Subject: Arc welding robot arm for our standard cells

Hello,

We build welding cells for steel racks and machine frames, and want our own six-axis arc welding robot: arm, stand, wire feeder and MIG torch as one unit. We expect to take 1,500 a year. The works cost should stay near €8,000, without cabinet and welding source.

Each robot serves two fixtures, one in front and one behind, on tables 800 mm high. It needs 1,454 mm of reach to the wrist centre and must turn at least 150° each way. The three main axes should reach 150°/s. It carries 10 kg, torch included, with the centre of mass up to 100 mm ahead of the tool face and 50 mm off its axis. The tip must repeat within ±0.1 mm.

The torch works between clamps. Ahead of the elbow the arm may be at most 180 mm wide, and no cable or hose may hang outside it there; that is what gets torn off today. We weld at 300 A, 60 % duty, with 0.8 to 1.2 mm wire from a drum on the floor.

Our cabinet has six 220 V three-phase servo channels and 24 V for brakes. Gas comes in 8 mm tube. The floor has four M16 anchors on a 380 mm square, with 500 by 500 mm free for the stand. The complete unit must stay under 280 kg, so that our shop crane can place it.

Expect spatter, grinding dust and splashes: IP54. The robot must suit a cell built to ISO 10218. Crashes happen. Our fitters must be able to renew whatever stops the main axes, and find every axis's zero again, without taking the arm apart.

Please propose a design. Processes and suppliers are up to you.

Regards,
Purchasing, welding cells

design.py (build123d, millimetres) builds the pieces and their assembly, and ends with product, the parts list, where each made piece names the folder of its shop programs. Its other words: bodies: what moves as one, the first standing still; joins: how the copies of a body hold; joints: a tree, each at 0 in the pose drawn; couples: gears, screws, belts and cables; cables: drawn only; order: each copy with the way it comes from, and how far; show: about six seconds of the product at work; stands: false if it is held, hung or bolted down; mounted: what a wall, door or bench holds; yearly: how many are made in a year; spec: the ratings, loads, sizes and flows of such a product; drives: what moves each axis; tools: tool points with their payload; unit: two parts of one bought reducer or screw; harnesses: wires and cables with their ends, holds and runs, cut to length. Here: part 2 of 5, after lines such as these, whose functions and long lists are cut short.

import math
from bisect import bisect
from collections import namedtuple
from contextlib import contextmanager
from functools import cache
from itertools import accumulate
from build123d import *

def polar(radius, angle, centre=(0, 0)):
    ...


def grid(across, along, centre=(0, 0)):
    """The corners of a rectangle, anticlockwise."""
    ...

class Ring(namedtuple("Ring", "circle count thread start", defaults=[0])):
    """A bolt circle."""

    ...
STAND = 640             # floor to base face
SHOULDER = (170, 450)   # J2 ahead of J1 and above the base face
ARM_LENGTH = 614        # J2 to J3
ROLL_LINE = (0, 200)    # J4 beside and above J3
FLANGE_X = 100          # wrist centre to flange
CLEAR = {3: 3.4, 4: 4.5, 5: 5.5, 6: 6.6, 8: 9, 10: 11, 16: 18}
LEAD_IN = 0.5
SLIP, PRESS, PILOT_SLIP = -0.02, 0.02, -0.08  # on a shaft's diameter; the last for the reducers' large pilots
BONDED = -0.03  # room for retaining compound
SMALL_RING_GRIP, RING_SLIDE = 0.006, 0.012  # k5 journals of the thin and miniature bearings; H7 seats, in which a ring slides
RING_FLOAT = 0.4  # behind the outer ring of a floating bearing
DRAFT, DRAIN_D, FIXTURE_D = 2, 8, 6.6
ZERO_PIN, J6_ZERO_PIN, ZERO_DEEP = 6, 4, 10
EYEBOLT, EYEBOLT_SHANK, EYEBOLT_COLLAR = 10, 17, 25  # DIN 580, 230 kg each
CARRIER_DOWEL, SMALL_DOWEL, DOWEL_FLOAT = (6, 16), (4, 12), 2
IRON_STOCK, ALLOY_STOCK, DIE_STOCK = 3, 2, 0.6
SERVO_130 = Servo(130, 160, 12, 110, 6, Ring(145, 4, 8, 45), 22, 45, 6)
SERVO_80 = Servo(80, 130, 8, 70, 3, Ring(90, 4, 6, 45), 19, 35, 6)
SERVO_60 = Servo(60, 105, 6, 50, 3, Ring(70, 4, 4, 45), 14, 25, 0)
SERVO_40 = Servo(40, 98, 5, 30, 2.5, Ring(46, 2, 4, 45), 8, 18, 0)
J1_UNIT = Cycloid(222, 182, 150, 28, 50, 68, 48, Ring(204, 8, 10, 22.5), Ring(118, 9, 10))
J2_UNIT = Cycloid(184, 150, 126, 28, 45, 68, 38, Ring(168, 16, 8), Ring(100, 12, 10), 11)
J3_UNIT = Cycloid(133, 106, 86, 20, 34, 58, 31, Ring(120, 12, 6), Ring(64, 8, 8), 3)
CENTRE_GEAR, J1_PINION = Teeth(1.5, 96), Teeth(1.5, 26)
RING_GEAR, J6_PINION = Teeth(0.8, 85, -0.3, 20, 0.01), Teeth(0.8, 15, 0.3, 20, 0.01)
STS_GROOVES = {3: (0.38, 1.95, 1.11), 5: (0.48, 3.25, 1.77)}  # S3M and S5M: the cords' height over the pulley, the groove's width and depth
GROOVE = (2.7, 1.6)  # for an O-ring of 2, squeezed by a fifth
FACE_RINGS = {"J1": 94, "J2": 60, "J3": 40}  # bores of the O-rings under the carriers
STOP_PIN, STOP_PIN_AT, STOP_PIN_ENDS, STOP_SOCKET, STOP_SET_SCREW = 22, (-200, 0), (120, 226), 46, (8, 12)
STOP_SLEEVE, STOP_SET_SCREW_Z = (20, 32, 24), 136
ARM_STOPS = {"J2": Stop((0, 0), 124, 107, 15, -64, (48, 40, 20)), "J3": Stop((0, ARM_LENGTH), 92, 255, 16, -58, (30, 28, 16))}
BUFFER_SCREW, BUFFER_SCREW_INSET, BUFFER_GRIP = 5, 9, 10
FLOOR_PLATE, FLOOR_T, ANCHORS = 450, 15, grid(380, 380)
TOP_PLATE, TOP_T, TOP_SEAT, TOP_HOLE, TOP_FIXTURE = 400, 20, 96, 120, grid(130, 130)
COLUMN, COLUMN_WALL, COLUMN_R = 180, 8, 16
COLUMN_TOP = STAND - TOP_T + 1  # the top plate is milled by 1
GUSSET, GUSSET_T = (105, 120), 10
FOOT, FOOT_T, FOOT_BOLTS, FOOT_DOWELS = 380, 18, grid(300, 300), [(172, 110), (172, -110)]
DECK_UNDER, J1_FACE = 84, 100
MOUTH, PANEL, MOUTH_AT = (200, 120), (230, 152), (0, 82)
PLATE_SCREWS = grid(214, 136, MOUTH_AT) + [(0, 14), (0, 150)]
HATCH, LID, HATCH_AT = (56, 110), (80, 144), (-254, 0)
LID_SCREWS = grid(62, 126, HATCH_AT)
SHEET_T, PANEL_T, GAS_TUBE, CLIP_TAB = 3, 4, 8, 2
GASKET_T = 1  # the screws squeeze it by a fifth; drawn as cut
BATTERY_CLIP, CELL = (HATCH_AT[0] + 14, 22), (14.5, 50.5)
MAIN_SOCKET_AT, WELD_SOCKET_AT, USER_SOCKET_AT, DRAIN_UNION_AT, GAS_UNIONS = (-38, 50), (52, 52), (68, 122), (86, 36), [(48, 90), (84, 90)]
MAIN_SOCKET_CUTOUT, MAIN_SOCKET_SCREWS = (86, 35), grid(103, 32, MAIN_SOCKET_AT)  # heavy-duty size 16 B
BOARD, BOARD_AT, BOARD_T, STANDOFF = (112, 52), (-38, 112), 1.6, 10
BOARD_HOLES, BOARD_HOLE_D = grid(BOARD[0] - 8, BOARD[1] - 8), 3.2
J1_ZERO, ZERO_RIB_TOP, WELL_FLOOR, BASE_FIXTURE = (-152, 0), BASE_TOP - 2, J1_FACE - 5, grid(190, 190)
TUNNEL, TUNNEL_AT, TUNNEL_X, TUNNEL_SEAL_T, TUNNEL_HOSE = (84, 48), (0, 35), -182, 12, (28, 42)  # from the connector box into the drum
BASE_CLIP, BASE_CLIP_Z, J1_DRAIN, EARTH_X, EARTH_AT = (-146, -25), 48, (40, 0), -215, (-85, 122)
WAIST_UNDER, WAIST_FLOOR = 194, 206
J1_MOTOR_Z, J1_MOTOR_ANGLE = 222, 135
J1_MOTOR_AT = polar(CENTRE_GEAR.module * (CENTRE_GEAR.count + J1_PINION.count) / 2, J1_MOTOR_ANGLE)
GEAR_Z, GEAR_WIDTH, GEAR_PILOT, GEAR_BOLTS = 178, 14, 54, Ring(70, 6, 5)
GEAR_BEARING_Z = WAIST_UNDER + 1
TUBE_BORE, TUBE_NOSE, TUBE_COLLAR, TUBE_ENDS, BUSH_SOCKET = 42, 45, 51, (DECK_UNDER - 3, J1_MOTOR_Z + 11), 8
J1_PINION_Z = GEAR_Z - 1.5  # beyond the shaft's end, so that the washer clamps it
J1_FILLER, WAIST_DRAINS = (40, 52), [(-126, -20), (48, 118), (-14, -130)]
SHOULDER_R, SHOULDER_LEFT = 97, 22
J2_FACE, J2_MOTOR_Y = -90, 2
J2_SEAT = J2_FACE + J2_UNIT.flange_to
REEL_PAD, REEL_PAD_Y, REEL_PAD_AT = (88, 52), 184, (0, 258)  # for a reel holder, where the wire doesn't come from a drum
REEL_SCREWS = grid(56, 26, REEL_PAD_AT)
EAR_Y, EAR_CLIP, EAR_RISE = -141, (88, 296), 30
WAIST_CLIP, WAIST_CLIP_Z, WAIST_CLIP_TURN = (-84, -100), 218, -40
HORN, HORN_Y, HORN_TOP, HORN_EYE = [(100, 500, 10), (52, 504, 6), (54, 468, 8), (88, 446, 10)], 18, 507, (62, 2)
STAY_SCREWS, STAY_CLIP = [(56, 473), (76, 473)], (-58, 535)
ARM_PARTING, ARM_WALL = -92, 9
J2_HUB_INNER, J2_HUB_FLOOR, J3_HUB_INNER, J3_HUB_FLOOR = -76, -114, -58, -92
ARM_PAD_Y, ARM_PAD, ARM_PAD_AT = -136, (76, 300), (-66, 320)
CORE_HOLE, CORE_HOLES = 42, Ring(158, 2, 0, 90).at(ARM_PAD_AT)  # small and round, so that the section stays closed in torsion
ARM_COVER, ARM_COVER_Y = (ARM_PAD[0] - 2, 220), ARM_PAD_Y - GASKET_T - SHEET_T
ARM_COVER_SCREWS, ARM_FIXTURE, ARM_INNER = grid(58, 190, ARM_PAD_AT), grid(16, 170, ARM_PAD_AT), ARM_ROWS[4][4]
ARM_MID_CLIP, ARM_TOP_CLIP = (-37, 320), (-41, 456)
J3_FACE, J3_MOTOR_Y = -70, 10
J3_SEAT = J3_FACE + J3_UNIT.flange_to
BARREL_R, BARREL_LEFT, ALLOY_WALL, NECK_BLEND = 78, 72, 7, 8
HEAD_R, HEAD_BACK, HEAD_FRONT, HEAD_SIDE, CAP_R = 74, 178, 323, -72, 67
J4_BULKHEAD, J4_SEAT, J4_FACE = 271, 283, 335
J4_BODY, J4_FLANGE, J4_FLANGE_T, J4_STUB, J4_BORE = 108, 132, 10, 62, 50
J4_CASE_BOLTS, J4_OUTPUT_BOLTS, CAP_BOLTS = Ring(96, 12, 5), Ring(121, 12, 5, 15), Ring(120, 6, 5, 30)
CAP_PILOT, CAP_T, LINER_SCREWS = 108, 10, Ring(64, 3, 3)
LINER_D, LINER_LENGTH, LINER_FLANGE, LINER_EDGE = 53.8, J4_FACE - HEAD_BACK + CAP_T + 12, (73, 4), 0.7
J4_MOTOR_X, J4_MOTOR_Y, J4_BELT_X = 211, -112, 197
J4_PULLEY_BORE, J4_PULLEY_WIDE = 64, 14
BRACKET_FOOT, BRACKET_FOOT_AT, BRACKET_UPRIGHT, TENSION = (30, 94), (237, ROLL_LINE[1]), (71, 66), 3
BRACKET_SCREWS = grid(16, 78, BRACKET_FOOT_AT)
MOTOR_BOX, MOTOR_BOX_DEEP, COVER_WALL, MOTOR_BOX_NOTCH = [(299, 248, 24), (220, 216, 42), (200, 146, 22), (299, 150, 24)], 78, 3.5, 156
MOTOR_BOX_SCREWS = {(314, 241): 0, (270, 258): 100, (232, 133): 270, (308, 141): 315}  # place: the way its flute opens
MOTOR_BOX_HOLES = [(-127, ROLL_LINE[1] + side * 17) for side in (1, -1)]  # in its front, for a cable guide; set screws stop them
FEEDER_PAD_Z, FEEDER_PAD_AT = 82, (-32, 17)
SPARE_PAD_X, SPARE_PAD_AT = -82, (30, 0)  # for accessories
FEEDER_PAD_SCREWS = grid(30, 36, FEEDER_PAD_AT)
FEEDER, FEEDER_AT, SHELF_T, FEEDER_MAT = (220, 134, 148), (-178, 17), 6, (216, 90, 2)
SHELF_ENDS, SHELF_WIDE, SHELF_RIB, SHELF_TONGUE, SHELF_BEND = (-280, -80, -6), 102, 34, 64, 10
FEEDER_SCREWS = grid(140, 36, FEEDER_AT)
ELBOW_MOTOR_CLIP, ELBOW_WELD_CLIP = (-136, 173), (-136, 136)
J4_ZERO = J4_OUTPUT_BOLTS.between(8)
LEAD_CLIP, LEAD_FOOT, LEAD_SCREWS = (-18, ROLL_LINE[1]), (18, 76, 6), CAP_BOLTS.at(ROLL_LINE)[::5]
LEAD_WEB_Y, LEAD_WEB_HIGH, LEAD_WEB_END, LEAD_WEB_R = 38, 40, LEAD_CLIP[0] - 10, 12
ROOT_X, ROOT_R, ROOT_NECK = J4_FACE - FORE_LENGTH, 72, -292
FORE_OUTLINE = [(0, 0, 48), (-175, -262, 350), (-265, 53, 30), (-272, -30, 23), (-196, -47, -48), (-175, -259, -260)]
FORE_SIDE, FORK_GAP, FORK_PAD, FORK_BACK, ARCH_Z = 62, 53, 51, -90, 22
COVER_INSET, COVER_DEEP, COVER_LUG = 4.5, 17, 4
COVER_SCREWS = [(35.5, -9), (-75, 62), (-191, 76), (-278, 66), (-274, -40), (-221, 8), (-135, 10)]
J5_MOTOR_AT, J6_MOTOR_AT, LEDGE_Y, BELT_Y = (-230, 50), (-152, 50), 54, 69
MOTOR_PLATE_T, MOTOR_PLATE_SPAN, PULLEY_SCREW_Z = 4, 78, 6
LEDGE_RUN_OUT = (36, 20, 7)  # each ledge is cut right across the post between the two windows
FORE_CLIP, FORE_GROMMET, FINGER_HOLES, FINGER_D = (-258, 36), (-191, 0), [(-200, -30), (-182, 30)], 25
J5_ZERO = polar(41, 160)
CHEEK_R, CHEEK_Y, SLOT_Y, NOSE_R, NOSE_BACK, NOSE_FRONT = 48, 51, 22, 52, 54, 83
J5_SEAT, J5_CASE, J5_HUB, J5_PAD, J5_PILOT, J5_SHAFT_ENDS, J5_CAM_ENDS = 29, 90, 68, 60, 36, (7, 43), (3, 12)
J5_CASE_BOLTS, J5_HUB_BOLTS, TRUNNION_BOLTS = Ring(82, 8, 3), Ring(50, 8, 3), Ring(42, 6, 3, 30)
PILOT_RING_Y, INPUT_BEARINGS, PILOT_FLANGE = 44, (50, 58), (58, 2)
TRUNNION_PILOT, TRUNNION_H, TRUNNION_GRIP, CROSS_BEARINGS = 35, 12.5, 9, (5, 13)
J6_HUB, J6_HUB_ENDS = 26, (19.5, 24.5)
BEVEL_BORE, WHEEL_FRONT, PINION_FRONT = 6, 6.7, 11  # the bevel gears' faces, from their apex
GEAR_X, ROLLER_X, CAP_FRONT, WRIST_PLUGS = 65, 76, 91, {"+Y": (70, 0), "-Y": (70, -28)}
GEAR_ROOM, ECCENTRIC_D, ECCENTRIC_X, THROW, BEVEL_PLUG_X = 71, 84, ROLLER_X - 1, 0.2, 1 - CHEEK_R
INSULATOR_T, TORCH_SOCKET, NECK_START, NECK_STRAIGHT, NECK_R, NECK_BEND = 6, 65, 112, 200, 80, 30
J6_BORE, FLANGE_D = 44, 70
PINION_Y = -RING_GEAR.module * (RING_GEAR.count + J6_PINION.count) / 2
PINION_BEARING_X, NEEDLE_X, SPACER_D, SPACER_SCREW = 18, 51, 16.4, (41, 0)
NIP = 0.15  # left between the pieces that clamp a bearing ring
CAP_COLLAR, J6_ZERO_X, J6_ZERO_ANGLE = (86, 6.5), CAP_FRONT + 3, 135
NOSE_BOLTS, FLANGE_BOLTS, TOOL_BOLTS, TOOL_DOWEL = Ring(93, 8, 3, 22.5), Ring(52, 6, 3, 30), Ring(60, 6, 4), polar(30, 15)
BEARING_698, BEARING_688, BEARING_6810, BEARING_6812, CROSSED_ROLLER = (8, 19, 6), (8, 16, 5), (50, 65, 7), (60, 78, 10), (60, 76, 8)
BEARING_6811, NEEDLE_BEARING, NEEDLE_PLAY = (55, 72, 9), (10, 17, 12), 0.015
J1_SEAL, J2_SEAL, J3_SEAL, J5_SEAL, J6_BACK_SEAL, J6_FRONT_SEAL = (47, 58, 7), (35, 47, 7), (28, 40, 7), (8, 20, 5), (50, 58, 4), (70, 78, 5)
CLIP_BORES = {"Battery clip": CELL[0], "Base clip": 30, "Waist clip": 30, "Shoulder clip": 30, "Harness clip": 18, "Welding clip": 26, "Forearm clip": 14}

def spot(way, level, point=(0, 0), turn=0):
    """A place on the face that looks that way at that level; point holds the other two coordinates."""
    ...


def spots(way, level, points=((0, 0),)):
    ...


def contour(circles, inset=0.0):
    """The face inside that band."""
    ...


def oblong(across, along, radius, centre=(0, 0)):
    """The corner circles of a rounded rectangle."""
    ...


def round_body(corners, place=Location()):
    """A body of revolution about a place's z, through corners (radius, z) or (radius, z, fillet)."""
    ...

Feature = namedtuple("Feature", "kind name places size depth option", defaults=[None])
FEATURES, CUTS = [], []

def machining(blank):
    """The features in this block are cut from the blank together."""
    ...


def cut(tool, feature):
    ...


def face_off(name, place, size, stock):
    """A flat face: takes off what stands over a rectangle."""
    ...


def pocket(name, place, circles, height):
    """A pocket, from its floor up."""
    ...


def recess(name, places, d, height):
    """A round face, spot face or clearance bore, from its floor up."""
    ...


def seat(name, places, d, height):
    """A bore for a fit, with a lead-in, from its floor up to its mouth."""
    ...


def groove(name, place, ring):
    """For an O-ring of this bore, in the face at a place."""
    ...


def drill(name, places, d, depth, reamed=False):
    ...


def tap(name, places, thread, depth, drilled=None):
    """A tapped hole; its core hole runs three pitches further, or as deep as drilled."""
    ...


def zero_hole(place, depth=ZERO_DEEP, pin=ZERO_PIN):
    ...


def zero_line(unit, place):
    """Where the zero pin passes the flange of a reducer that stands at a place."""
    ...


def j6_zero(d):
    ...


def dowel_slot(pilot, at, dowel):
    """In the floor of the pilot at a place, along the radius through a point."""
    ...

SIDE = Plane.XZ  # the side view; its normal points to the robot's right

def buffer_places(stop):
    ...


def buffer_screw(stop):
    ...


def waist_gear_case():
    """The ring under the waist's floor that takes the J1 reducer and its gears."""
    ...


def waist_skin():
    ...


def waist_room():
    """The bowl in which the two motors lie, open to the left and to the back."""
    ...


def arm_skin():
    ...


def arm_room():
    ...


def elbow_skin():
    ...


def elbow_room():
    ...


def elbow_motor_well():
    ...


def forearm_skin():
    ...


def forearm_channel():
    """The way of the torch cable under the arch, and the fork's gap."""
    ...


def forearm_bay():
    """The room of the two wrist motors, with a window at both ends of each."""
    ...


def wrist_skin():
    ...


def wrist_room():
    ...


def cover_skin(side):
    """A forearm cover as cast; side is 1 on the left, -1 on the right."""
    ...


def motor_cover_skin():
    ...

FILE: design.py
def make_waist():
    case_z, top = J1_FACE + J1_UNIT.flange_to, SHOULDER[1] + SHOULDER_R - 3
    j2_floor, bearing_floor = J2_FACE + J2_UNIT.height + 2, GEAR_BEARING_Z + BEARING_6811[2] + 0.3
    with BuildPart() as waist:
        add(waist_skin())
        add(waist_gear_case())
        add(waist_room(), mode=Mode.SUBTRACT)
        with machining(waist):
            recess("J1 case face", spots("-Z", case_z), 232, IRON_STOCK + 1)
            seat("J1 case pilot", spots("-Z", case_z + 20), J1_UNIT.pilot, 20)
            seat("centre gear bearing", spots("-Z", bearing_floor), BEARING_6811[1], bearing_floor - WAIST_UNDER)
            recess("relief for its inner ring", spots("-Z", bearing_floor + 1), 66, 1)
            tap("J1 case bolts", spots("-Z", case_z, J1_UNIT.case_bolts.at()), 10, 21)
            pocket("J1 motor face", spot("+Z", J1_MOTOR_Z, J1_MOTOR_AT, J1_MOTOR_ANGLE), oblong(134, 134, 18), IRON_STOCK + 1)
            recess("tube face", spots("+Z", J1_MOTOR_Z), TUBE_COLLAR + 2, IRON_STOCK + 1)
            seat("J1 motor O-ring", spots("+Z", J1_MOTOR_Z - GROOVE[0], [J1_MOTOR_AT]), SERVO_130.pilot + 2 * GROOVE[1], GROOVE[0])
            recess("J1 motor pilot", spots("+Z", J1_MOTOR_Z - 7, [J1_MOTOR_AT]), SERVO_130.pilot, 7 - GROOVE[0])
            recess("pinion room", spots("+Z", GEAR_Z - 11, [J1_MOTOR_AT]), 48, J1_MOTOR_Z - GEAR_Z + 4)
            seat("cable tube", spots("+Z", WAIST_UNDER - 1), J1_SEAL[0], J1_MOTOR_Z - WAIST_UNDER + 1)
            recess("clip post", spots("+Z", WAIST_CLIP_Z, [WAIST_CLIP]), 24, IRON_STOCK + 1)
            tap("J1 motor bolts", spots("+Z", J1_MOTOR_Z, SERVO_130.bolts.at(J1_MOTOR_AT, J1_MOTOR_ANGLE)), 8, 15)
            tap("J1 grease filler", spots("+Z", WAIST_FLOOR, [J1_FILLER]), 8, 15)
            tap("clip screw", spots("+Z", WAIST_CLIP_Z, [WAIST_CLIP]), 6, 12)
            drill("drains", spots("-Z", WAIST_UNDER, WAIST_DRAINS), FIXTURE_D, 15)  # into the base's well
            recess("J2 filler face", spots("+Z", top, [(SHOULDER[0], j2_floor)]), 14, 5)
            tap("J2 grease filler", spots("+Z", top, [(SHOULDER[0], j2_floor)]), 8, 11, 24)
            pocket("eyebolt face", spot("+Z", HORN_TOP, HORN_EYE), oblong(40, 50, 5), IRON_STOCK + 1)  # across the whole horn, so that no sharp rim stands
            tap("eyebolt", spots("+Z", HORN_TOP, [HORN_EYE]), EYEBOLT, EYEBOLT_SHANK + 3)
            recess("J2 case face", spots("-Y", J2_SEAT, [SHOULDER]), 2 * SHOULDER_R - 2, 18)
            seat("J2 case pilot", spots("-Y", j2_floor, [SHOULDER]), J2_UNIT.pilot, j2_floor - J2_SEAT)
            seat("lip seal", spots("-Y", j2_floor + J2_SEAL[2], [SHOULDER]), *J2_SEAL[1:])
            recess("input gear way", spots("-Y", J2_MOTOR_Y - 6, [SHOULDER]), 40, 10)
            recess("ear", spots("-Y", EAR_Y, [EAR_CLIP]), 32, 12)
            tap("J2 case bolts", spots("-Y", J2_SEAT, J2_UNIT.case_bolts.at(SHOULDER)), 8, 15)
            tap("ear clip screw", spots("-Y", EAR_Y, [EAR_CLIP]), 6, 12)
            recess("J2 motor face", spots("+Y", J2_MOTOR_Y, [SHOULDER]), 162, IRON_STOCK + 1)
            seat("J2 motor pilot", spots("+Y", J2_MOTOR_Y - 7, [SHOULDER]), SERVO_130.pilot, 7)
            face_off("reel pad", spot("+Y", REEL_PAD_Y, REEL_PAD_AT), (REEL_PAD[0] + 8, REEL_PAD[1] + 8), IRON_STOCK + 1)
            tap("J2 motor bolts", spots("+Y", J2_MOTOR_Y, SERVO_130.bolts.at(SHOULDER)), 8, 15)
            tap("reel holder screws", spots("+Y", REEL_PAD_Y, REEL_SCREWS), 8, 15, 26)
            face_off("horn", spot("+Y", HORN_Y, STAY_SCREWS[0]), (70, 96), IRON_STOCK + 2)
            tap("stay screws", spots("+Y", HORN_Y, STAY_SCREWS), 6, 12)
            zero_hole(spot("-Z", WAIST_UNDER, J1_ZERO), J1_MOTOR_Z - WAIST_UNDER + 2)
            zero_hole(zero_line(J2_UNIT, spot("+Y", J2_SEAT, SHOULDER)) * spot("-Z", 0))
    return waist.part


def make_lower_arm():
    with BuildPart() as arm:
        add(arm_skin())
        add(arm_room(), mode=Mode.SUBTRACT)
        with machining(arm):
            for joint, unit, at, face, inner, floor in (("J2", J2_UNIT, (0, 0), J2_FACE, J2_HUB_INNER, J2_HUB_FLOOR),
                                                        ("J3", J3_UNIT, (0, ARM_LENGTH), J3_FACE, J3_HUB_INNER, J3_HUB_FLOOR)):
                recess(f"{joint} hub face", spots("+Y", inner, [at]), unit.outside + 14, 16)
                recess(f"{joint} case room", spots("+Y", face + 3, [at]), unit.pilot + 4, inner - face - 3)
                seat(f"{joint} carrier pilot", spots("+Y", face, [at]), unit.carrier, 3)
                groove(f"{joint} O-ring", spot("+Y", face, at), FACE_RINGS[joint])
                dowel_slot(spot("+Y", face, at), unit.carrier_bolts.dowel(), CARRIER_DOWEL)
                recess(f"{joint} bolt well", spots("-Y", floor, [at]), unit.carrier - 2, 22)
                drill(f"{joint} carrier bolts", spots("-Y", floor, unit.carrier_bolts.at(at)), CLEAR[unit.carrier_bolts.thread], face - floor + 1)
                tap(f"{joint} grease drain", spots("-Y", floor, [at]), 8, 11, face - floor + 1)
                zero_hole(zero_line(unit, spot("+Y", inner, at)), 60)
                stop = ARM_STOPS[joint]
                long, thick, high = stop.block
                for side, place in zip((1, -1), buffer_places(stop)):
                    pocket(f"{joint} buffer seat", place, oblong(long + 32, 2 * thick, 11, (5 * side, thick / 2)), high + 1)
                tap(f"{joint} buffer screws", [place * buffer_screw(stop) for place in buffer_places(stop)], BUFFER_SCREW, 11.5)
            face_off("cover pad", spot("-Y", ARM_PAD_Y, ARM_PAD_AT), (ARM_PAD[0] + 10, ARM_PAD[1] + 10), IRON_STOCK + 1)
            tap("cover screws", spots("-Y", ARM_PAD_Y, ARM_COVER_SCREWS), 5, 22)
            drill("fixture holes", spots("+Y", ARM_INNER, ARM_FIXTURE), FIXTURE_D, ARM_WALL + 3)  # they bolt it to the mill's table, and are plugged
            tap("clip screws", spots("-Y", ARM_PAD_Y, [ARM_MID_CLIP, ARM_TOP_CLIP]), 6, 24)
    return arm.part


def make_elbow():
    j3_floor, roll = J3_FACE + J3_UNIT.height + 2, [ROLL_LINE]
    with BuildPart() as elbow:
        add(elbow_skin())
        add([elbow_room(), elbow_motor_well()], mode=Mode.SUBTRACT)
        with machining(elbow):
            recess("J3 case face", spots("-Y", J3_SEAT), 2 * BARREL_R - 12, 21)
            seat("J3 case pilot", spots("-Y", j3_floor), J3_UNIT.pilot, j3_floor - J3_SEAT)
            seat("lip seal", spots("-Y", j3_floor + J3_SEAL[2]), *J3_SEAL[1:])
            recess("input gear way", spots("-Y", J3_MOTOR_Y - 3), 33, 10)
            face_off("motor cover seat", spot("-Y", HEAD_SIDE, (250, 198)), (164, 166), 4)
            tap("J3 case bolts", spots("-Y", J3_SEAT, J3_UNIT.case_bolts.at()), 6, 13)
            tap("cover and bracket screws", spots("-Y", HEAD_SIDE, [*MOTOR_BOX_SCREWS, *BRACKET_SCREWS]), 5, 10.5)
            recess("J3 motor face", spots("+Y", J3_MOTOR_Y), 108, ALLOY_STOCK + 1)
            seat("J3 motor pilot", spots("+Y", J3_MOTOR_Y - 4), SERVO_80.pilot, 4)
            tap("J3 motor bolts", spots("+Y", J3_MOTOR_Y, SERVO_80.bolts.at()), 6, 13.5)
            recess("front face", spots("+X", HEAD_FRONT, roll), 200, 5)
            recess("room for the output bolts", spots("+X", HEAD_FRONT - 5, roll), J4_FLANGE + 2, 5)
            seat("J4 reducer", spots("+X", J4_SEAT, roll), J4_BODY, HEAD_FRONT - 5 - J4_SEAT)
            recess("way of the J4 pulley", spots("+X", J4_BULKHEAD - 3, roll), 80, J4_SEAT - J4_BULKHEAD + 3)
            drill("J4 case bolts", spots("+X", J4_SEAT, J4_CASE_BOLTS.at(ROLL_LINE)), CLEAR[5], 16)
            recess("back face", spots("-X", HEAD_BACK, roll), 2 * CAP_R + 4, 48)
            seat("cap pilot", spots("-X", HEAD_BACK + 20, roll), CAP_PILOT, 20)
            recess("bulkhead", spots("-X", J4_BULKHEAD, roll), CAP_PILOT - 1, ALLOY_STOCK + 1)
            recess("J3 filler face", spots("-X", 3 - BARREL_R, [(j3_floor, 0)]), 14, 5)
            face_off("accessory pad", spot("-X", SPARE_PAD_X, SPARE_PAD_AT), (76, 56), 5)
            tap("accessory screws", spots("-X", SPARE_PAD_X, grid(24, 20, SPARE_PAD_AT)), 6, 10)
            tap("cap screws", spots("-X", HEAD_BACK, CAP_BOLTS.at(ROLL_LINE)), 5, 13.5)
            tap("J3 grease filler", spots("-X", 3 - BARREL_R, [(j3_floor, 0)]), 8, 11, 26)
            face_off("feeder pad", spot("+Z", FEEDER_PAD_Z, FEEDER_PAD_AT), (76, 80), 28)
            tap("feeder bracket screws", spots("+Z", FEEDER_PAD_Z, FEEDER_PAD_SCREWS), 8, 14)
            zero_hole(zero_line(J3_UNIT, spot("+Y", J3_SEAT)) * spot("-Z", 0))
            zero_hole(spot("+X", HEAD_FRONT - 5, ROLL_LINE) * Pos(*J4_ZERO))
    return elbow.part


def motor_plate_outline(centre=(0, 0), grow=0):
    x, z = centre
    corners = [(*corner, 5 + grow / 2) for corner in grid(33 + grow, 33, centre)]
    return [(x + MOTOR_PLATE_SPAN / 2 + grow, z, 7), *corners[:2], (x - MOTOR_PLATE_SPAN / 2 - grow, z, 7), *corners[2:]]


def motor_plate_screws(centre=(0, 0)):
    return Ring(MOTOR_PLATE_SPAN, 2, 4).at(centre)


def make_forearm():
    dowel_y, dowel_z = J4_OUTPUT_BOLTS.dowel()
    with BuildPart() as forearm:
        add(forearm_skin())
        add([forearm_channel(), forearm_bay()], mode=Mode.SUBTRACT)
        with machining(forearm):
            for way, side, motor in (("+Y", 1, J5_MOTOR_AT), ("-Y", -1, J6_MOTOR_AT)):
                face_off("cover seat", spot(way, side * FORE_SIDE, (ROOT_NECK + 175, 15)), (350, 160), 12)
                pocket("motor plate ledge", spot(way, side * LEDGE_Y, motor), motor_plate_outline(grow=2), FORE_SIDE - LEDGE_Y)
                pocket("run-out of the ledge", spot(way, side * LEDGE_Y, motor_plate_screws(J5_MOTOR_AT)[0]), oblong(*LEDGE_RUN_OUT), FORE_SIDE - LEDGE_Y)
                tap("motor plate screws", spots(way, side * LEDGE_Y, motor_plate_screws(motor)), 4, 11)
                tap("cover screws", spots(way, side * FORE_SIDE, COVER_SCREWS), 4, 11)
            recess("pilot ring flange", spots("+Y", FORE_SIDE - 4), PILOT_FLANGE[0] + 0.5, 4)
            seat("pilot ring", spots("+Y", FORK_PAD - 3), J5_PILOT, FORE_SIDE - FORK_PAD - 1)
            drill("J5 hub bolts", spots("+Y", FORE_SIDE - 4, J5_HUB_BOLTS.at()), CLEAR[3], 10)
            seat("support bearing", spots("-Y", BEARING_6810[2] + RING_FLOAT - FORE_SIDE), BEARING_6810[1] + RING_SLIDE, BEARING_6810[2] + RING_FLOAT)  # it floats: the reducer alone locates the wrist
            recess("trunnion way", spots("-Y", -FORK_PAD), J5_PAD + 1, 4)
            recess("J5 hub face", spots("-Y", FORK_PAD), J5_PAD, ALLOY_STOCK + 1)
            recess("root face", spots("-X", ROOT_X - J4_FLANGE_T), 2 * ROOT_R + 6, ALLOY_STOCK + 1)
            seat("J4 output pilot", spots("-X", ROOT_X), J4_FLANGE, J4_FLANGE_T)
            recess("room round the bore liner", spots("-X", ROOT_X + 21), J4_BORE + 8, 21)
            dowel_slot(spot("-X", ROOT_X), (dowel_y, -dowel_z), SMALL_DOWEL)
            tap("J4 output bolts", spots("-X", ROOT_X, J4_OUTPUT_BOLTS.at()), 5, 9.5)
            recess("clip face", spots("-Z", ARCH_Z + 0.5, [(FORE_CLIP[0], FORE_CLIP[1] - 6)]), 36, 2)
            recess("ways for the motors' plugs and for fingers", spots("-Z", ARCH_Z + 12, [FORE_GROMMET, *FINGER_HOLES]), FINGER_D, 13)
            tap("clip screw", spots("-Z", ARCH_Z + 0.5, [FORE_CLIP]), 6, 10)
            zero_hole(spot("-X", ROOT_X, J4_ZERO), 22)
            zero_hole(spot("-Y", -FORE_SIDE, J5_ZERO), FORE_SIDE - FORK_GAP + 2)
    return forearm.part


def make_wrist_housing():
    pinion, bevel_floor, spacer_floor = [(PINION_Y, 0)], SLOT_Y + 2, PINION_BEARING_X + BEARING_688[2] - 0.2
    with BuildPart() as wrist:
        add(wrist_skin())
        add(wrist_room(), mode=Mode.SUBTRACT)
        with machining(wrist):
            for way, side in (("+Y", 1), ("-Y", -1)):
                face_off("cheek", spot(way, side * CHEEK_Y, (20, 0)), (150, 114), ALLOY_STOCK + 1)
                tap("grease plug", spots(way, side * CHEEK_Y, [WRIST_PLUGS[way]]), 5, 8, 34)
            seat("J5 reducer", spots("+Y", J5_SEAT), J5_CASE, CHEEK_Y - J5_SEAT)
            tap("J5 case bolts", spots("+Y", J5_SEAT, J5_CASE_BOLTS.at()), 3, 8.5)
            seat("trunnion pilot and bevel room", spots("-Y", -bevel_floor), TRUNNION_PILOT, CHEEK_Y - bevel_floor)
            tap("trunnion bolts", spots("-Y", -CHEEK_Y, TRUNNION_BOLTS.at()), 3, 8.5)
            tap("spacer set screw", spots("-Y", -CHEEK_Y, [SPACER_SCREW]), 3, 5)
            face_off("nose", spot("+X", NOSE_FRONT, (0, -4)), (116, 120), 5)
            seat("eccentric ring", spots("+X", ECCENTRIC_X, [(0, THROW)]), ECCENTRIC_D, NOSE_FRONT - ECCENTRIC_X)
            recess("ring gear room", spots("+X", GEAR_X - 2), GEAR_ROOM, ECCENTRIC_X - GEAR_X + 2)
            seat("lip seal", spots("+X", GEAR_X - 8), J6_BACK_SEAL[1], 6)
            recess("cable way", spots("+X", NOSE_BACK - 1), 52, 4)
            seat("locating bearing", spots("+X", PINION_BEARING_X, pinion), BEARING_688[1] - SMALL_RING_GRIP, NOSE_FRONT - PINION_BEARING_X)
            seat("needle bearing", spots("+X", NEEDLE_X - 0.5, pinion), NEEDLE_BEARING[1] - 2 * SMALL_RING_GRIP, NOSE_FRONT - NEEDLE_X + 0.5)
            drill("relief for the spacer", spots("+X", NOSE_FRONT, pinion), SPACER_D + 0.1, NOSE_FRONT - spacer_floor)
            drill("bevel hub way", spots("+X", PINION_BEARING_X, pinion), 12, 4)
            tap("cap screws", spots("+X", NOSE_FRONT, NOSE_BOLTS.at()), 3, 6.5)
            recess("bevel room filler face", spots("-X", BEVEL_PLUG_X, pinion), 14, 4)
            tap("bevel room filler, and way to the wheel's screw", spots("-X", BEVEL_PLUG_X, pinion), 8, 11, 32)
            zero_hole(spot("-Y", -CHEEK_Y, J5_ZERO))
    return wrist.part


def forearm_cover(side):
    inward = "-Y" if side > 0 else "+Y"
    with BuildPart() as cover:
        add(cover_skin(side))
        with machining(cover):
            face_off("rim", spot(inward, side * FORE_SIDE, (-124, 17)), (350, 150), DIE_STOCK + 1)
            drill("screws", spots(inward, side * FORE_SIDE, COVER_SCREWS), CLEAR[4], COVER_LUG + 1)
    return cover.part


def make_left_cover():
    return forearm_cover(1)


def make_right_cover():
    return forearm_cover(-1)


def make_motor_cover():
    with BuildPart() as cover:
        add(motor_cover_skin())
        with machining(cover):
            face_off("rim", spot("+Y", HEAD_SIDE, (250, 198)), (160, 162), DIE_STOCK + 1)
            pocket("lead notch", spot("+Y", HEAD_SIDE - 14, (HEAD_BACK + 2, MOTOR_BOX_NOTCH)), oblong(24, 14, 6), 14)
            drill("screws", spots("+Y", HEAD_SIDE, MOTOR_BOX_SCREWS), CLEAR[5], COVER_LUG + 1)
            tap("cable guide", spots("+X", HEAD_FRONT - 1, MOTOR_BOX_HOLES), 5, COVER_WALL + 4, COVER_WALL + 5)
    return cover.part


# ================================================================ turned pieces, about their own z
def turn(steps, lead_in=LEAD_IN):
    """Revolves a half section, given anticlockwise as (diameter, z); every outside corner gets a lead-in."""
    corners, section = [Vector(d / 2, z) for d, z in steps], []
    for a, b, c in zip([corners[-1], *corners], corners, [*corners[1:], corners[0]]):
        edge = min(lead_in, 0.4 * (b - a).length, 0.4 * (c - b).length)
        outside = b.X > 0 and (b - a).cross(c - b).Z > 0 and edge >= 0.1
        section += [b + (a - b).normalized() * edge, b + (c - b).normalized() * edge] if outside else [b]
    section = [(p.X, p.Y) for p in section]
    FEATURES.append(Feature("turn", "blank", [], section, 0))
    add(round_body(section))


def pitch_d(teeth):
    return teeth.module * teeth.count


def tip_d(teeth):
    return teeth.module * (teeth.count + 2 + 2 * teeth.shift)


def flank(teeth, top):
    """Root, middle and top of an involute flank: radius, and degrees from the tooth's middle."""
    angle, r = math.radians(teeth.angle), pitch_d(teeth) / 2
    base, root = r * math.cos(angle), r - teeth.module * (1.25 - teeth.shift)
    involute = lambda a: math.tan(a) - a
    half = (teeth.module * (math.pi / 2 + 2 * teeth.shift * math.tan(angle)) - teeth.backlash) / 2 / r + involute(angle)
    return [(q, math.degrees(half - involute(math.acos(min(base / q, 1))))) for q in (root, (root + top) / 2, top)]


def pulley_d(pulley):
    return pulley.count * pulley.pitch / math.pi - 2 * STS_GROOVES[pulley.pitch][0]


def belt_grooves(pulley, start, end):
    (_, wide, deep), r = STS_GROOVES[pulley.pitch], pulley_d(pulley) / 2
    near, far = ([(r - deep, side * 0.28 * wide), (r - deep / 2, side * 0.43 * wide), (r + 0.1, side * 0.5 * wide)] for side in (-1, 1))
    section = Face(Wire([Edge.make_three_point_arc(*near), Edge.make_line(near[2], far[2]), Edge.make_three_point_arc(*far[::-1]), Edge.make_line(far[0], near[0])]))
    first = Solid.extrude(Pos(0, 0, start) * section, (0, 0, end - start))
    return [Rot(0, 0, 360 * k / pulley.count) * first for k in range(pulley.count)]


def tooth_gaps(teeth, outside, start, end):
    """The gaps of a wheel whose first tooth stands on +x."""
    side, step = flank(teeth, outside / 2 + 0.1), 360 / teeth.count
    near, far = [polar(r, a) for r, a in side], [polar(r, step - a) for r, a in side]
    over = polar(outside / 2 + 0.3, step / 2)
    gap = Face(Wire([Edge.make_three_point_arc(*near), Edge.make_line(near[2], over), Edge.make_line(over, far[2]),
                     Edge.make_three_point_arc(*far[::-1]), Edge.make_line(far[0], near[0])]))
    gap = Solid.extrude(Pos(0, 0, start) * gap, (0, 0, end - start))
    return [Rot(0, 0, k * step) * gap for k in range(teeth.count)]


def hob(teeth, outside, start, end):
    FEATURES.append(Feature("hob", "teeth", [], teeth, (start, end)))
    add(tooth_gaps(teeth, outside, start, end), mode=Mode.SUBTRACT, clean=False)


def keyway(shaft, key, start, end):
    """DIN 6885, in a hub, toward +x."""
    return Solid.make_box(shaft / 2 + 2.8, key, end - start, Plane((0, -key / 2, start)))


def counterbored(name, way, level, ring, depth, through):
    """Holes for cap screws whose heads sit at level, depth under the face."""
    recess(f"{name} heads", spots(way, level, ring.at()), 2 * ring.thread, depth)
    drill(name, spots(way, level, ring.at()), CLEAR[ring.thread], through + 1)


def make_centre_gear():
    """It runs between the reducer's bearing and one in the waist."""
    outside, journal, shoulder = tip_d(CENTRE_GEAR), BEARING_6811[0] + PRESS, GEAR_BEARING_Z - GEAR_Z
    top = shoulder + BEARING_6811[2]
    with BuildPart() as gear:
        turn([(GEAR_PILOT, 0), (outside, 0), (outside, GEAR_WIDTH), (59, GEAR_WIDTH), (59, shoulder), (journal, shoulder), (journal, top),
              (J1_UNIT.bore, top), (J1_UNIT.bore, 7), (GEAR_PILOT, 7)])
        with machining(gear):
            counterbored("screws", "+Z", 8, GEAR_BOLTS, GEAR_WIDTH - 8, 8)
        hob(CENTRE_GEAR, outside, 0, GEAR_WIDTH)
    return gear.part


def make_j1_pinion():
    outside, bore, teeth, length = tip_d(J1_PINION), SERVO_130.shaft, GEAR_WIDTH + 2, J1_MOTOR_Z - SERVO_130.spigot - 2 - J1_PINION_Z
    with BuildPart() as pinion:
        turn([(bore, 0), (outside, 0), (outside, teeth), (34, teeth), (34, length), (bore, length)])
        hob(J1_PINION, outside, 0, teeth)
        with machining(pinion):
            cut(keyway(bore, SERVO_130.key, 0, length), Feature("keyway", "keyway", [Location()], (SERVO_130.key, bore / 2 + 2.8), length))
    return pinion.part


def make_cable_tube():
    """It goes in after the waist, whose bore guides it; two cones of 16 degrees open the lip seal onto its ground track."""
    d, (low, high) = J1_SEAL[0] + BONDED, (z - J1_MOTOR_Z for z in TUBE_ENDS)
    with BuildPart() as tube:
        turn([(TUBE_BORE, low), (TUBE_NOSE - 1.4, low), (TUBE_NOSE, low + 2.5), (TUBE_NOSE, low + BUSH_SOCKET), (d, low + BUSH_SOCKET + 3.5), (d, 0),
              (TUBE_COLLAR, 0), (TUBE_COLLAR, high - BUSH_SOCKET), (TUBE_NOSE, high - BUSH_SOCKET), (TUBE_NOSE, high), (TUBE_BORE, high)], 0.2)
    return tube.part

def make_stop_pin():
    (low, high), d, neck = STOP_PIN_ENDS, STOP_PIN + PILOT_SLIP, STOP_SLEEVE[0] + PILOT_SLIP
    with BuildPart() as pin:
        turn([(0, low), (d, low), (d, high - STOP_SLEEVE[2]), (neck, high - STOP_SLEEVE[2]), (neck, high), (0, high)])
    return pin.part


def make_drive_tube():
    """Joins the J4 pulley, which is pressed onto it, to the wave generator; z = 0 is the elbow's back face."""
    hub, journal, end = J4_PULLEY_BORE + 4 * PRESS, BEARING_6812[0] + PRESS, J4_SEAT - HEAD_BACK - 2
    shoulder = J4_BELT_X + J4_PULLEY_WIDE / 2 - HEAD_BACK
    with BuildPart() as tube:
        turn([(56, -5), (journal, -5), (journal, 5), (hub, 5), (hub, shoulder), (68.5, shoulder), (68.5, end), (J4_STUB, end), (J4_STUB, end - 12), (56, end - 12)])
        with machining(tube):
            for way, side in (("+X", 1), ("-X", -1)):
                tap("set screw", spots(way, side * 35, [(0, end - 6)]), 3, 6)
    return tube.part


def make_elbow_cap():
    """z = 0 is the elbow's back face. The bearing floats in it: the reducer alone locates the drive tube."""
    pilot, bore, floor = CAP_PILOT + PILOT_SLIP, BEARING_6812[1] + RING_SLIDE, -BEARING_6812[2] / 2 - RING_FLOAT
    with BuildPart() as cap:
        turn([(54, -CAP_T), (2 * CAP_R, -CAP_T), (2 * CAP_R, 0), (pilot, 0), (pilot, 5), (bore, 5), (bore, floor), (72, floor), (72, -6), (54, -6)])
        with machining(cap):
            drill("screws", spots("-Z", -CAP_T, CAP_BOLTS.at()), CLEAR[5], CAP_T + 1)
            tap("liner screws", spots("-Z", -CAP_T, LINER_SCREWS.at()), 3, 5.5)
    return cap.part


def make_bore_liner():
    flange, thick = LINER_FLANGE
    with BuildPart() as liner:
        turn([(J4_BORE, -thick), (flange, -thick), (flange, 0), (LINER_D, 0), (LINER_D, LINER_LENGTH), (J4_BORE, LINER_LENGTH)], LINER_EDGE)
        with machining(liner):
            drill("screws", spots("-Z", -thick, LINER_SCREWS.at()), CLEAR[3], thick + 1)
    return liner.part


def make_j5_input_shaft():
    """Runs on two bearings in the pilot ring; a screw through it draws the wave generator onto its end. z = 0 lies on the floor of the reducer's seat."""
    (start, end), slip, journal = J5_SHAFT_ENDS, BEARING_698[0] + BONDED, BEARING_698[0] + SMALL_RING_GRIP
    inner, outer = INPUT_BEARINGS[0] - J5_SEAT, INPUT_BEARINGS[1] + BEARING_698[2] - J5_SEAT
    with BuildPart() as spindle:
        turn([(0, start), (slip, start), (slip, inner - 1), (journal, inner), (journal, outer), (slip, outer + 1), (slip, end), (0, end)])
        with machining(spindle):
            pocket("flat for the wave generator", spot("-Z", J5_CAM_ENDS[1] + 1, (8.48, 0)), oblong(10, 16, 4), 7)
            pocket("flat for the set screw", spot("+Z", outer + 1, (8.5, 0)), oblong(10, 16, 4), 8)
            drill("draw screw", spots("+Z", end), CLEAR[3], end - start + 1)
    return spindle.part


def make_pilot_ring():
    """Centres the J5 reducer in the fork, and carries the input shaft's seal and bearings, whose outer rings slide in up to the rib between them.
    Flange sealant under its flange and on the reducer's hub face shuts the grease in and water out."""
    pilot, bore, (flange, thick), under = J5_PILOT + 2 * SLIP, BEARING_698[1] + RING_SLIDE, PILOT_FLANGE, FORE_SIDE - 4 - PILOT_RING_Y
    inner, outer = (y - PILOT_RING_Y for y in INPUT_BEARINGS)
    rib, top = inner + BEARING_698[2], outer + BEARING_698[2]
    with BuildPart() as ring:
        turn([(J5_SEAL[1], 0), (pilot, 0), (pilot, under), (flange, under), (flange, under + thick), (26, under + thick), (26, top), (bore, top),
              (bore, outer), (16.5, outer), (16.5, rib), (bore, rib), (bore, J5_SEAL[2]), (J5_SEAL[1], J5_SEAL[2])], 0.3)
        with machining(ring):
            drill("screws", spots("+Z", under + thick, J5_HUB_BOLTS.at()), CLEAR[3], thick + 1)
    return ring.part


def make_trunnion():
    """z = 0 lies on the wrist's right cheek. Its nose reaches into the J6 pulley. Flange sealant on the cheek closes the bevel room."""
    pilot, journal, bore, shoulder = TRUNNION_PILOT + SLIP, BEARING_6810[0] + SMALL_RING_GRIP, BEARING_698[1] + RING_SLIDE, FORE_SIDE - CHEEK_Y
    (inner, outer), (rib, top) = CROSS_BEARINGS, (z + BEARING_698[2] for z in CROSS_BEARINGS)
    with BuildPart() as trunnion:
        turn([(31, -2), (pilot, -2), (pilot, 0), (journal, 0), (journal, shoulder), (54, shoulder), (54, TRUNNION_H), (J6_HUB - 2, TRUNNION_H), (J6_HUB - 2, top),
              (bore, top), (bore, outer), (16.5, outer), (16.5, rib), (bore, rib), (bore, inner), (31, inner)], 0.3)
        with machining(trunnion):
            counterbored("screws", "+Z", TRUNNION_GRIP, TRUNNION_BOLTS, TRUNNION_H - TRUNNION_GRIP, TRUNNION_GRIP)
    return trunnion.part


def bevel_seat(tip, shoulder):
    """The flat that drives a bevel gear, and the thread of the screw that draws it onto its shim."""
    pocket("flat for the bevel gear", spot("-Z", shoulder - 0.3, (BEVEL_BORE / 2 + 4.5, 0)), oblong(10, 16, 4), shoulder - tip)
    tap("bevel screw", spots("-Z", tip), 3, 8)


def make_cross_shaft():
    """On the J5 line, from the J6 pulley to the bevel pinion; z as for the trunnion."""
    journal, end, hub, (back, front) = BEARING_698[0] + SMALL_RING_GRIP, BEVEL_BORE + BONDED, J6_HUB + SLIP, J6_HUB_ENDS
    tip, shoulder, collar = PINION_FRONT - CHEEK_Y - PINION_Y + 0.4, CROSS_BEARINGS[0] + 0.2, CROSS_BEARINGS[1] + BEARING_698[2]
    with BuildPart() as spindle:
        turn([(0, tip), (end, tip), (end, shoulder), (journal, shoulder), (journal, collar), (10.5, collar), (10.5, back), (hub, back), (hub, front), (0, front)], 0.3)
        with machining(spindle):
            bevel_seat(tip, shoulder)
            pocket("flat for the set screw", spot("+Z", back - 0.5, (J6_HUB / 2 + 4.5, 0)), oblong(10, 20, 4), front - back + 1)
    return spindle.part


def make_j6_pinion():
    """z is the distance from the wrist centre. The needles run on the hardened shaft, next to the teeth."""
    outside, journal, end, track = tip_d(J6_PINION), BEARING_688[0] + SMALL_RING_GRIP, BEVEL_BORE + BONDED, NEEDLE_BEARING[0]
    tip, shoulder, collar, back, front = WHEEL_FRONT + 0.4, PINION_BEARING_X + 0.2, PINION_BEARING_X + BEARING_688[2], GEAR_X - 1, ECCENTRIC_X - 0.5
    with BuildPart() as pinion:
        turn([(0, tip), (end, tip), (end, shoulder), (journal, shoulder), (journal, collar), (track, collar), (track, back), (outside, back), (outside, front), (0, front)], 0.3)
        with machining(pinion):
            bevel_seat(tip, shoulder)
        hob(J6_PINION, outside, back, front)
    return pinion.part


def make_bearing_spacer():
    """Thick under its set screw, and relieved at the ends so that it bears on the outer rings only."""
    length = NEEDLE_X - PINION_BEARING_X - BEARING_688[2]
    with BuildPart() as spacer:
        turn([(13.5, 0), (SPACER_D, 0), (SPACER_D, length), (13.5, length), (11, length - 2), (11, 2)], 0.3)
    return spacer.part


def make_eccentric_ring():
    """Turned by a pin spanner, it moves the flange bearing and the ring gear toward the pinion. The cap then clamps it by its lip."""
    outside, rough = ECCENTRIC_D + SLIP, CROSSED_ROLLER[1] - 2
    with BuildPart() as ring:
        turn([(GEAR_ROOM, ECCENTRIC_X), (outside, ECCENTRIC_X), (outside, NOSE_FRONT), (rough, NOSE_FRONT), (rough, ROLLER_X), (GEAR_ROOM, ROLLER_X)], 0.3)
        with machining(ring):
            seat("crossed roller bearing", spots("+Z", ROLLER_X, [(0, -THROW)]), CROSSED_ROLLER[1], NOSE_FRONT - ROLLER_X)
            drill("pin spanner", spots("+Z", NOSE_FRONT, Ring((ECCENTRIC_D + CROSSED_ROLLER[1]) / 2, 2, 0).at()), 2, 3)
    return ring.part


def make_ring_gear():
    """z is the distance from the wrist centre."""
    outside, journal, track, front = tip_d(RING_GEAR), CROSSED_ROLLER[0] + SLIP, J6_BACK_SEAL[0], ROLLER_X + 6
    with BuildPart() as gear:
        turn([(J6_BORE, GEAR_X - 9), (track, GEAR_X - 9), (track, GEAR_X), (outside, GEAR_X), (outside, ECCENTRIC_X), (65, ECCENTRIC_X), (65, ROLLER_X),
              (journal, ROLLER_X), (journal, front), (J6_BORE, front)])
        with machining(gear):
            tap("flange screws", spots("+Z", front, FLANGE_BOLTS.at()), 3, 8)
        hob(RING_GEAR, outside, GEAR_X, ECCENTRIC_X)
    return gear.part


def make_tool_flange():
    """z is the distance from the wrist centre."""
    journal, back, ring = CROSSED_ROLLER[0] + SLIP, ROLLER_X + 6 + NIP, ROLLER_X + CROSSED_ROLLER[2]
    with BuildPart() as flange:
        turn([(J6_BORE, back), (journal, back), (journal, ring), (66, ring), (66, ring + 1), (FLANGE_D, ring + 1), (FLANGE_D, FLANGE_X), (J6_BORE, FLANGE_X)])
        with machining(flange):
            counterbored("gear screws", "+Z", FLANGE_X - 5, FLANGE_BOLTS, 5, FLANGE_X - 5 - back)
            tap("tool screws", spots("+Z", FLANGE_X, TOOL_BOLTS.at()), 4, 9.5)
            drill("tool dowel", spots("+Z", FLANGE_X, [TOOL_DOWEL]), 4, 8, reamed=True)
            zero_hole(j6_zero(FLANGE_D), 15, J6_ZERO_PIN)
    return flange.part


def make_bearing_cap():
    """z is the distance from the wrist centre. Flange sealant fills the nip behind it; its collar holds J6's zero hole, and keeps spatter off the seal."""
    outside, ring, seal, (collar, high) = 2 * NOSE_R - 1, ROLLER_X + CROSSED_ROLLER[2], CAP_FRONT - J6_FRONT_SEAL[2], CAP_COLLAR
    with BuildPart() as cap:
        turn([(CROSSED_ROLLER[1], NOSE_FRONT + NIP), (outside, NOSE_FRONT + NIP), (outside, CAP_FRONT), (collar, CAP_FRONT), (collar, CAP_FRONT + high),
              (J6_FRONT_SEAL[1], CAP_FRONT + high), (J6_FRONT_SEAL[1], seal), (72, seal), (72, ring), (CROSSED_ROLLER[1], ring)])
        with machining(cap):
            counterbored("screws", "+Z", CAP_FRONT - 3.5, NOSE_BOLTS, 3.5, 4.5)
            zero_hole(j6_zero(collar), 6, J6_ZERO_PIN)
    return cap.part


def make_torch_insulator():
    """z = 0 lies on the tool flange."""
    with BuildPart() as insulator:
        turn([(FLANGE_D + 0.1, -3), (75, -3), (75, INSULATOR_T), (J6_BORE, INSULATOR_T), (J6_BORE, 0), (FLANGE_D + 0.1, 0)])
        with machining(insulator):
            drill("screws and dowel", spots("+Z", INSULATOR_T, [*TOOL_BOLTS.at(), TOOL_DOWEL]), 4.2, INSULATOR_T + 1)
    return insulator.part


# ================================================================ plates and sheet, flat on their own z = 0
def plate(sketch, thickness):
    FEATURES.append(Feature("sheet", "blank", [], sketch.face(), thickness))
    extrude(sketch, thickness, dir=(0, 0, 1))


def holes(points, d):
    with Locations(*points):
        Circle(d / 2, mode=Mode.SUBTRACT)


def slots(points, d, travel, angle=0):
    with Locations(*points):
        SlotCenterToCenter(travel, d, rotation=angle, mode=Mode.SUBTRACT)


def make_floor_plate():
    with BuildPart() as floor:
        with BuildSketch() as blank:
            RectangleRounded(FLOOR_PLATE, FLOOR_PLATE, 5)
            holes(ANCHORS, CLEAR[16])
        plate(blank.sketch, FLOOR_T)
        with machining(floor):
            drill("fixture holes", spots("+Z", FLOOR_T, TOP_FIXTURE), CLEAR[6], FLOOR_T + 2)  # inside the column, as in the top plate
    return floor.part


def make_column():
    with BuildPart() as column:
        with BuildSketch():
            RectangleRounded(COLUMN, COLUMN, COLUMN_R)
            RectangleRounded(COLUMN - 2 * COLUMN_WALL, COLUMN - 2 * COLUMN_WALL, COLUMN_R - COLUMN_WALL, mode=Mode.SUBTRACT)
        extrude(amount=COLUMN_TOP - FLOOR_T)
        with machining(column):
            drill("weep hole", spots("-X", -COLUMN / 2, [(40, 14)]), 10, COLUMN_WALL + 1)
    return column.part


def make_gusset():
    reach, height = GUSSET
    with BuildPart() as gusset:
        with BuildSketch() as blank:
            Polygon((0, 0), (reach, 0), (reach, 12), (12, height), (0, height), align=None)
        plate(blank.sketch, GUSSET_T)
    return gusset.part


def make_top_plate():
    face = STAND - COLUMN_TOP
    with BuildPart() as top:
        with BuildSketch() as blank:
            RectangleRounded(TOP_PLATE, TOP_PLATE, 20)
            holes([(0, 0)], TOP_HOLE)
        plate(blank.sketch, TOP_T)
        with machining(top):
            for angle in (0, 90, 180, 270):
                face_off("seat of the foot", spot("+Z", face, polar((TOP_PLATE - TOP_SEAT) / 2 + 5, angle), angle), (TOP_SEAT, TOP_PLATE + 10), 2)
            drill("fixture holes", spots("+Z", TOP_T, TOP_FIXTURE), CLEAR[6], TOP_T + 2)
            tap("foot bolts", spots("+Z", TOP_T, FOOT_BOLTS), 16, TOP_T + 4)
            drill("dowels", spots("+Z", face, FOOT_DOWELS), 10, 14, reamed=True)
    return top.part


def make_terminal_plate():
    with BuildPart() as panel:
        with BuildSketch() as blank:
            with Locations(MOUTH_AT):
                RectangleRounded(*PANEL, 8)
            with Locations(MAIN_SOCKET_AT):
                RectangleRounded(*MAIN_SOCKET_CUTOUT, 2, mode=Mode.SUBTRACT)
            holes(PLATE_SCREWS, CLEAR[5])
        plate(blank.sketch, PANEL_T)
        with machining(panel):
            for name, points, thread in (("main socket", MAIN_SOCKET_SCREWS, 4), ("unions", [*GAS_UNIONS, DRAIN_UNION_AT], 14), ("user socket", [USER_SOCKET_AT], 20),
                                         ("welding socket", [WELD_SOCKET_AT], 24)):
                tap(name, spots("+Z", PANEL_T, points), thread, PANEL_T + 2)
            drill("standoffs", spots("+Z", PANEL_T, [(BOARD_AT[0] + u, BOARD_AT[1] + v) for u, v in BOARD_HOLES]), 4.2, PANEL_T + 2, reamed=True)
    return panel.part


def make_battery_lid():
    with BuildPart() as lid:
        with BuildSketch() as blank:
            with Locations(HATCH_AT):
                RectangleRounded(*LID, 9)
            holes(LID_SCREWS, CLEAR[5])
            holes([BATTERY_CLIP], CLEAR[6])
        plate(blank.sketch, SHEET_T)
    return lid.part


def make_terminal_gasket():
    with BuildPart() as gasket:
        with BuildSketch() as blank:
            with Locations(MOUTH_AT):
                RectangleRounded(*PANEL, 8)
                RectangleRounded(*MOUTH, 10, mode=Mode.SUBTRACT)
            holes(PLATE_SCREWS, CLEAR[5])
        plate(blank.sketch, GASKET_T)
    return gasket.part


def make_lid_gasket():
    with BuildPart() as gasket:
        with BuildSketch() as blank:
            with Locations(HATCH_AT):
                RectangleRounded(*LID, 9)
                RectangleRounded(*HATCH, 10, mode=Mode.SUBTRACT)
            holes(LID_SCREWS, CLEAR[5])
        plate(blank.sketch, GASKET_T)
    return gasket.part


def make_cover_gasket():
    with BuildPart() as gasket:
        with BuildSketch() as blank:
            add(contour(FORE_OUTLINE, COVER_INSET))
            add(contour(FORE_OUTLINE, COVER_INSET + COVER_WALL), mode=Mode.SUBTRACT)
            with Locations(*COVER_SCREWS):
                Circle(6)
            add(contour(FORE_OUTLINE, COVER_INSET), mode=Mode.INTERSECT)
            holes(COVER_SCREWS, CLEAR[4])
        plate(blank.sketch, GASKET_T)
    return gasket.part


def make_motor_gasket():
    with BuildPart() as gasket:
        with BuildSketch() as blank:
            add(contour(MOTOR_BOX))
            add(contour(MOTOR_BOX, COVER_WALL), mode=Mode.SUBTRACT)
            with Locations(*MOTOR_BOX_SCREWS):
                Circle(10)
            add(contour(MOTOR_BOX), mode=Mode.INTERSECT)
            holes(MOTOR_BOX_SCREWS, CLEAR[5])
        plate(blank.sketch, GASKET_T)
    return gasket.part


def make_tunnel_seal():
    """Closed-cell foam that shuts the connector box off from the drum. It is cut oversize and slit; drawn as fitted"""
    bore = CLIP_BORES["Base clip"]
    with BuildPart() as seal:
        with BuildSketch() as blank:
            with Locations(TUNNEL_AT):
                RectangleRounded(*TUNNEL, 10)
            holes([(0, BASE_CLIP_Z - clip_eye(bore)[2])], bore)
            holes([TUNNEL_HOSE], GAS_TUBE)
        plate(blank.sketch, TUNNEL_SEAL_T)
    return seal.part


def make_feeder_mat():
    """With the bushes of its screws, it insulates the feeder from the arm."""
    with BuildPart() as mat:
        with BuildSketch() as blank:
            with Locations(FEEDER_AT):
                RectangleRounded(*FEEDER_MAT[:2], 8)
            holes(FEEDER_SCREWS, CLEAR[8])
        plate(blank.sketch, FEEDER_MAT[2])
    return mat.part


def arm_cover_outline():
    with BuildSketch() as outline:
        with Locations(ARM_PAD_AT):
            RectangleRounded(*ARM_COVER, 10)
        holes(ARM_COVER_SCREWS, CLEAR[5])
        holes([ARM_MID_CLIP], CLEAR[6])
    return outline.sketch


def make_arm_gasket():
    with BuildPart() as gasket:
        with BuildSketch() as blank:
            add(arm_cover_outline())
            holes(CORE_HOLES, CORE_HOLE)
        plate(blank.sketch, GASKET_T)
    return gasket.part


def make_arm_cover():
    with BuildPart() as cover:
        plate(arm_cover_outline(), SHEET_T)
    return cover.part


def make_pinion_washer():
    with BuildPart() as washer:
        with BuildSketch() as blank:
            Circle(15)
            holes([(0, 0)], CLEAR[5])
        plate(blank.sketch, SHEET_T)
    return washer.part


def make_motor_plate():
    with BuildPart() as carrier:
        with BuildSketch() as blank:
            add(contour(motor_plate_outline()))
            holes([(0, 0)], SERVO_40.pilot + 0.3)
            slots(motor_plate_screws(), CLEAR[4], 2)
        plate(blank.sketch, MOTOR_PLATE_T)
        with machining(carrier):
            tap("motor screws", spots("+Z", MOTOR_PLATE_T, SERVO_40.bolts._replace(count=4).at()), 4, MOTOR_PLATE_T + 2)
    return carrier.part


def make_cable_plate():
    upper, lower = CAP_BOLTS.at(ROLL_LINE)[2:4]
    with BuildPart() as holder:
        with BuildSketch() as blank:
            add(contour([(*upper, 9), (-128, 196, 20), (ELBOW_WELD_CLIP[0], 112, 12), (-114, 160, -10), (*lower, 9)]))
            holes([upper, lower], CLEAR[5])
        plate(blank.sketch, SHELF_T)
        with machining(holder):
            tap("clip screws", spots("+Z", SHELF_T, [ELBOW_MOTOR_CLIP, ELBOW_WELD_CLIP]), 6, SHELF_T + 2)
    return holder.part


def make_harness_stay():
    """In the waist's side view. It holds the harness high over J1, so that 460 of it lie along the axis."""
    with BuildPart() as stay:
        with BuildSketch() as blank:
            add(contour([*((*at, 11) for at in STAY_SCREWS), (10, STAY_CLIP[1] - 19, 30), (*STAY_CLIP, 11), (-20, STAY_CLIP[1] - 61, -50)]))
            holes(STAY_SCREWS, CLEAR[6])
        plate(blank.sketch, SHELF_T)
        with machining(stay):
            tap("clip screw", spots("+Z", SHELF_T, [STAY_CLIP]), 6, SHELF_T + 2)
    return stay.part


def make_lead_bracket():
    """In the elbow's frame: a foot on the elbow cap, and a web that reaches back to the clip of the wrist motors' leads."""
    x, y, t, wide, end = HEAD_BACK - CAP_T, LEAD_WEB_Y, SHEET_T, LEAD_FOOT[0], LEAD_WEB_END
    with BuildPart() as bracket:
        with BuildSketch(Plane.XY.offset(ROLL_LINE[1])) as angle:
            Polygon((x, y), (x, y + wide), (x - t, y + wide), (x - t, y + t), (end, y + t), (end, y), align=None)
            fillet(angle.vertices().sort_by_distance((x, y, 0))[0], 2 * t)
            fillet(angle.vertices().sort_by_distance((x - t, y + t, 0))[0], t)
        extrude(amount=LEAD_WEB_HIGH / 2, both=True)
        fillet(bracket.edges().filter_by(Axis.Y).group_by(Axis.X)[0], LEAD_WEB_R)
        with BuildSketch(Plane.YZ.offset(x)):
            with Locations((y + 2 * t + wide / 2, ROLL_LINE[1])):
                RectangleRounded(*LEAD_FOOT)
            holes(LEAD_SCREWS, CLEAR[5])
        extrude(amount=-t)
        with Locations(spot("-Y", y, LEAD_CLIP)):
            Hole(CLEAR[6] / 2, t)
    return bracket.part


def make_motor_bracket():
    """In the elbow's frame: a foot on the side of the head, and an upright with the J4 motor's tensioning slots."""
    x, y, t, (high, wide) = J4_MOTOR_X, HEAD_SIDE, SHEET_T, BRACKET_UPRIGHT
    motor = (J4_MOTOR_Y, ROLL_LINE[1])
    with BuildPart() as bracket:
        with BuildSketch(Plane.XY.offset(ROLL_LINE[1])) as angle:
            Polygon((x - t, y), (x - t, y - high), (x, y - high), (x, y - t), (x + 20, y - t), (x + 20, y), align=None)
            fillet(angle.vertices().sort_by_distance((x - t, y, 0))[0], 2 * t)
            fillet(angle.vertices().sort_by_distance((x, y - t, 0))[0], t)
        extrude(amount=wide / 2, both=True)
        with BuildSketch(SIDE.offset(-y)):
            with Locations(BRACKET_FOOT_AT):
                RectangleRounded(*BRACKET_FOOT, 4)
            holes(BRACKET_SCREWS, CLEAR[5])
        extrude(amount=t)
        with BuildSketch(Plane.YZ.offset(x)):
            with Locations(motor):
                SlotCenterToCenter(TENSION, SERVO_60.pilot + 0.5)
            with Locations(*SERVO_60.bolts.at(motor)):
                SlotCenterToCenter(TENSION, CLEAR[4])
        extrude(amount=-t, mode=Mode.SUBTRACT)
    return bracket.part


def make_feeder_bracket():
    """In the elbow's frame: a channel under the feeder, with a tongue on the feeder pad."""
    (back, ribs_end, front), y, t = SHELF_ENDS, FEEDER_AT[1], SHELF_T
    top = FEEDER_PAD_Z + t
    with BuildPart() as bracket:
        with BuildSketch(Plane.YZ.offset(back)):
            with Locations((y, top - SHELF_RIB)):
                RectangleRounded(SHELF_WIDE, 2 * SHELF_RIB, SHELF_BEND + t)
                RectangleRounded(SHELF_WIDE - 2 * t, 2 * (SHELF_RIB - t), SHELF_BEND, mode=Mode.SUBTRACT)
                Rectangle(SHELF_WIDE, SHELF_RIB, align=(Align.CENTER, Align.MAX), mode=Mode.SUBTRACT)
        extrude(amount=ribs_end - back)
        with BuildSketch(Plane.XY.offset(FEEDER_PAD_Z)):
            with Locations((ribs_end, y)):
                RectangleRounded(2 * (front - ribs_end), SHELF_TONGUE, 8)
        extrude(amount=t)
        with Locations(*spots("+Z", top, FEEDER_PAD_SCREWS)):
            Hole(CLEAR[8] / 2, t)
        with Locations(*spots("+Z", top, FEEDER_SCREWS)):
            Hole(CLEAR[10] / 2, t)
    return bracket.part


def make_encoder_board():
    with BuildPart() as board:
        with BuildSketch():
            Rectangle(*BOARD)
            holes(BOARD_HOLES, BOARD_HOLE_D)
        extrude(amount=BOARD_T)
    return board.part


# ================================================================ bought units
def stepped(steps):
    """A body of revolution through (diameter, z)."""
    return round_body([(step[0] / 2, *step[1:]) for step in steps])


def rods(places, d, length):
    """Cylinders that stand on places, or hang under them if the length is negative."""
    return [place * Pos(0, 0, min(length, 0)) * Solid.make_cylinder(d / 2, abs(length)) for place in places]


def block(low, high):
    return Solid.make_box(*(b - a for a, b in zip(low, high)), Plane(low))
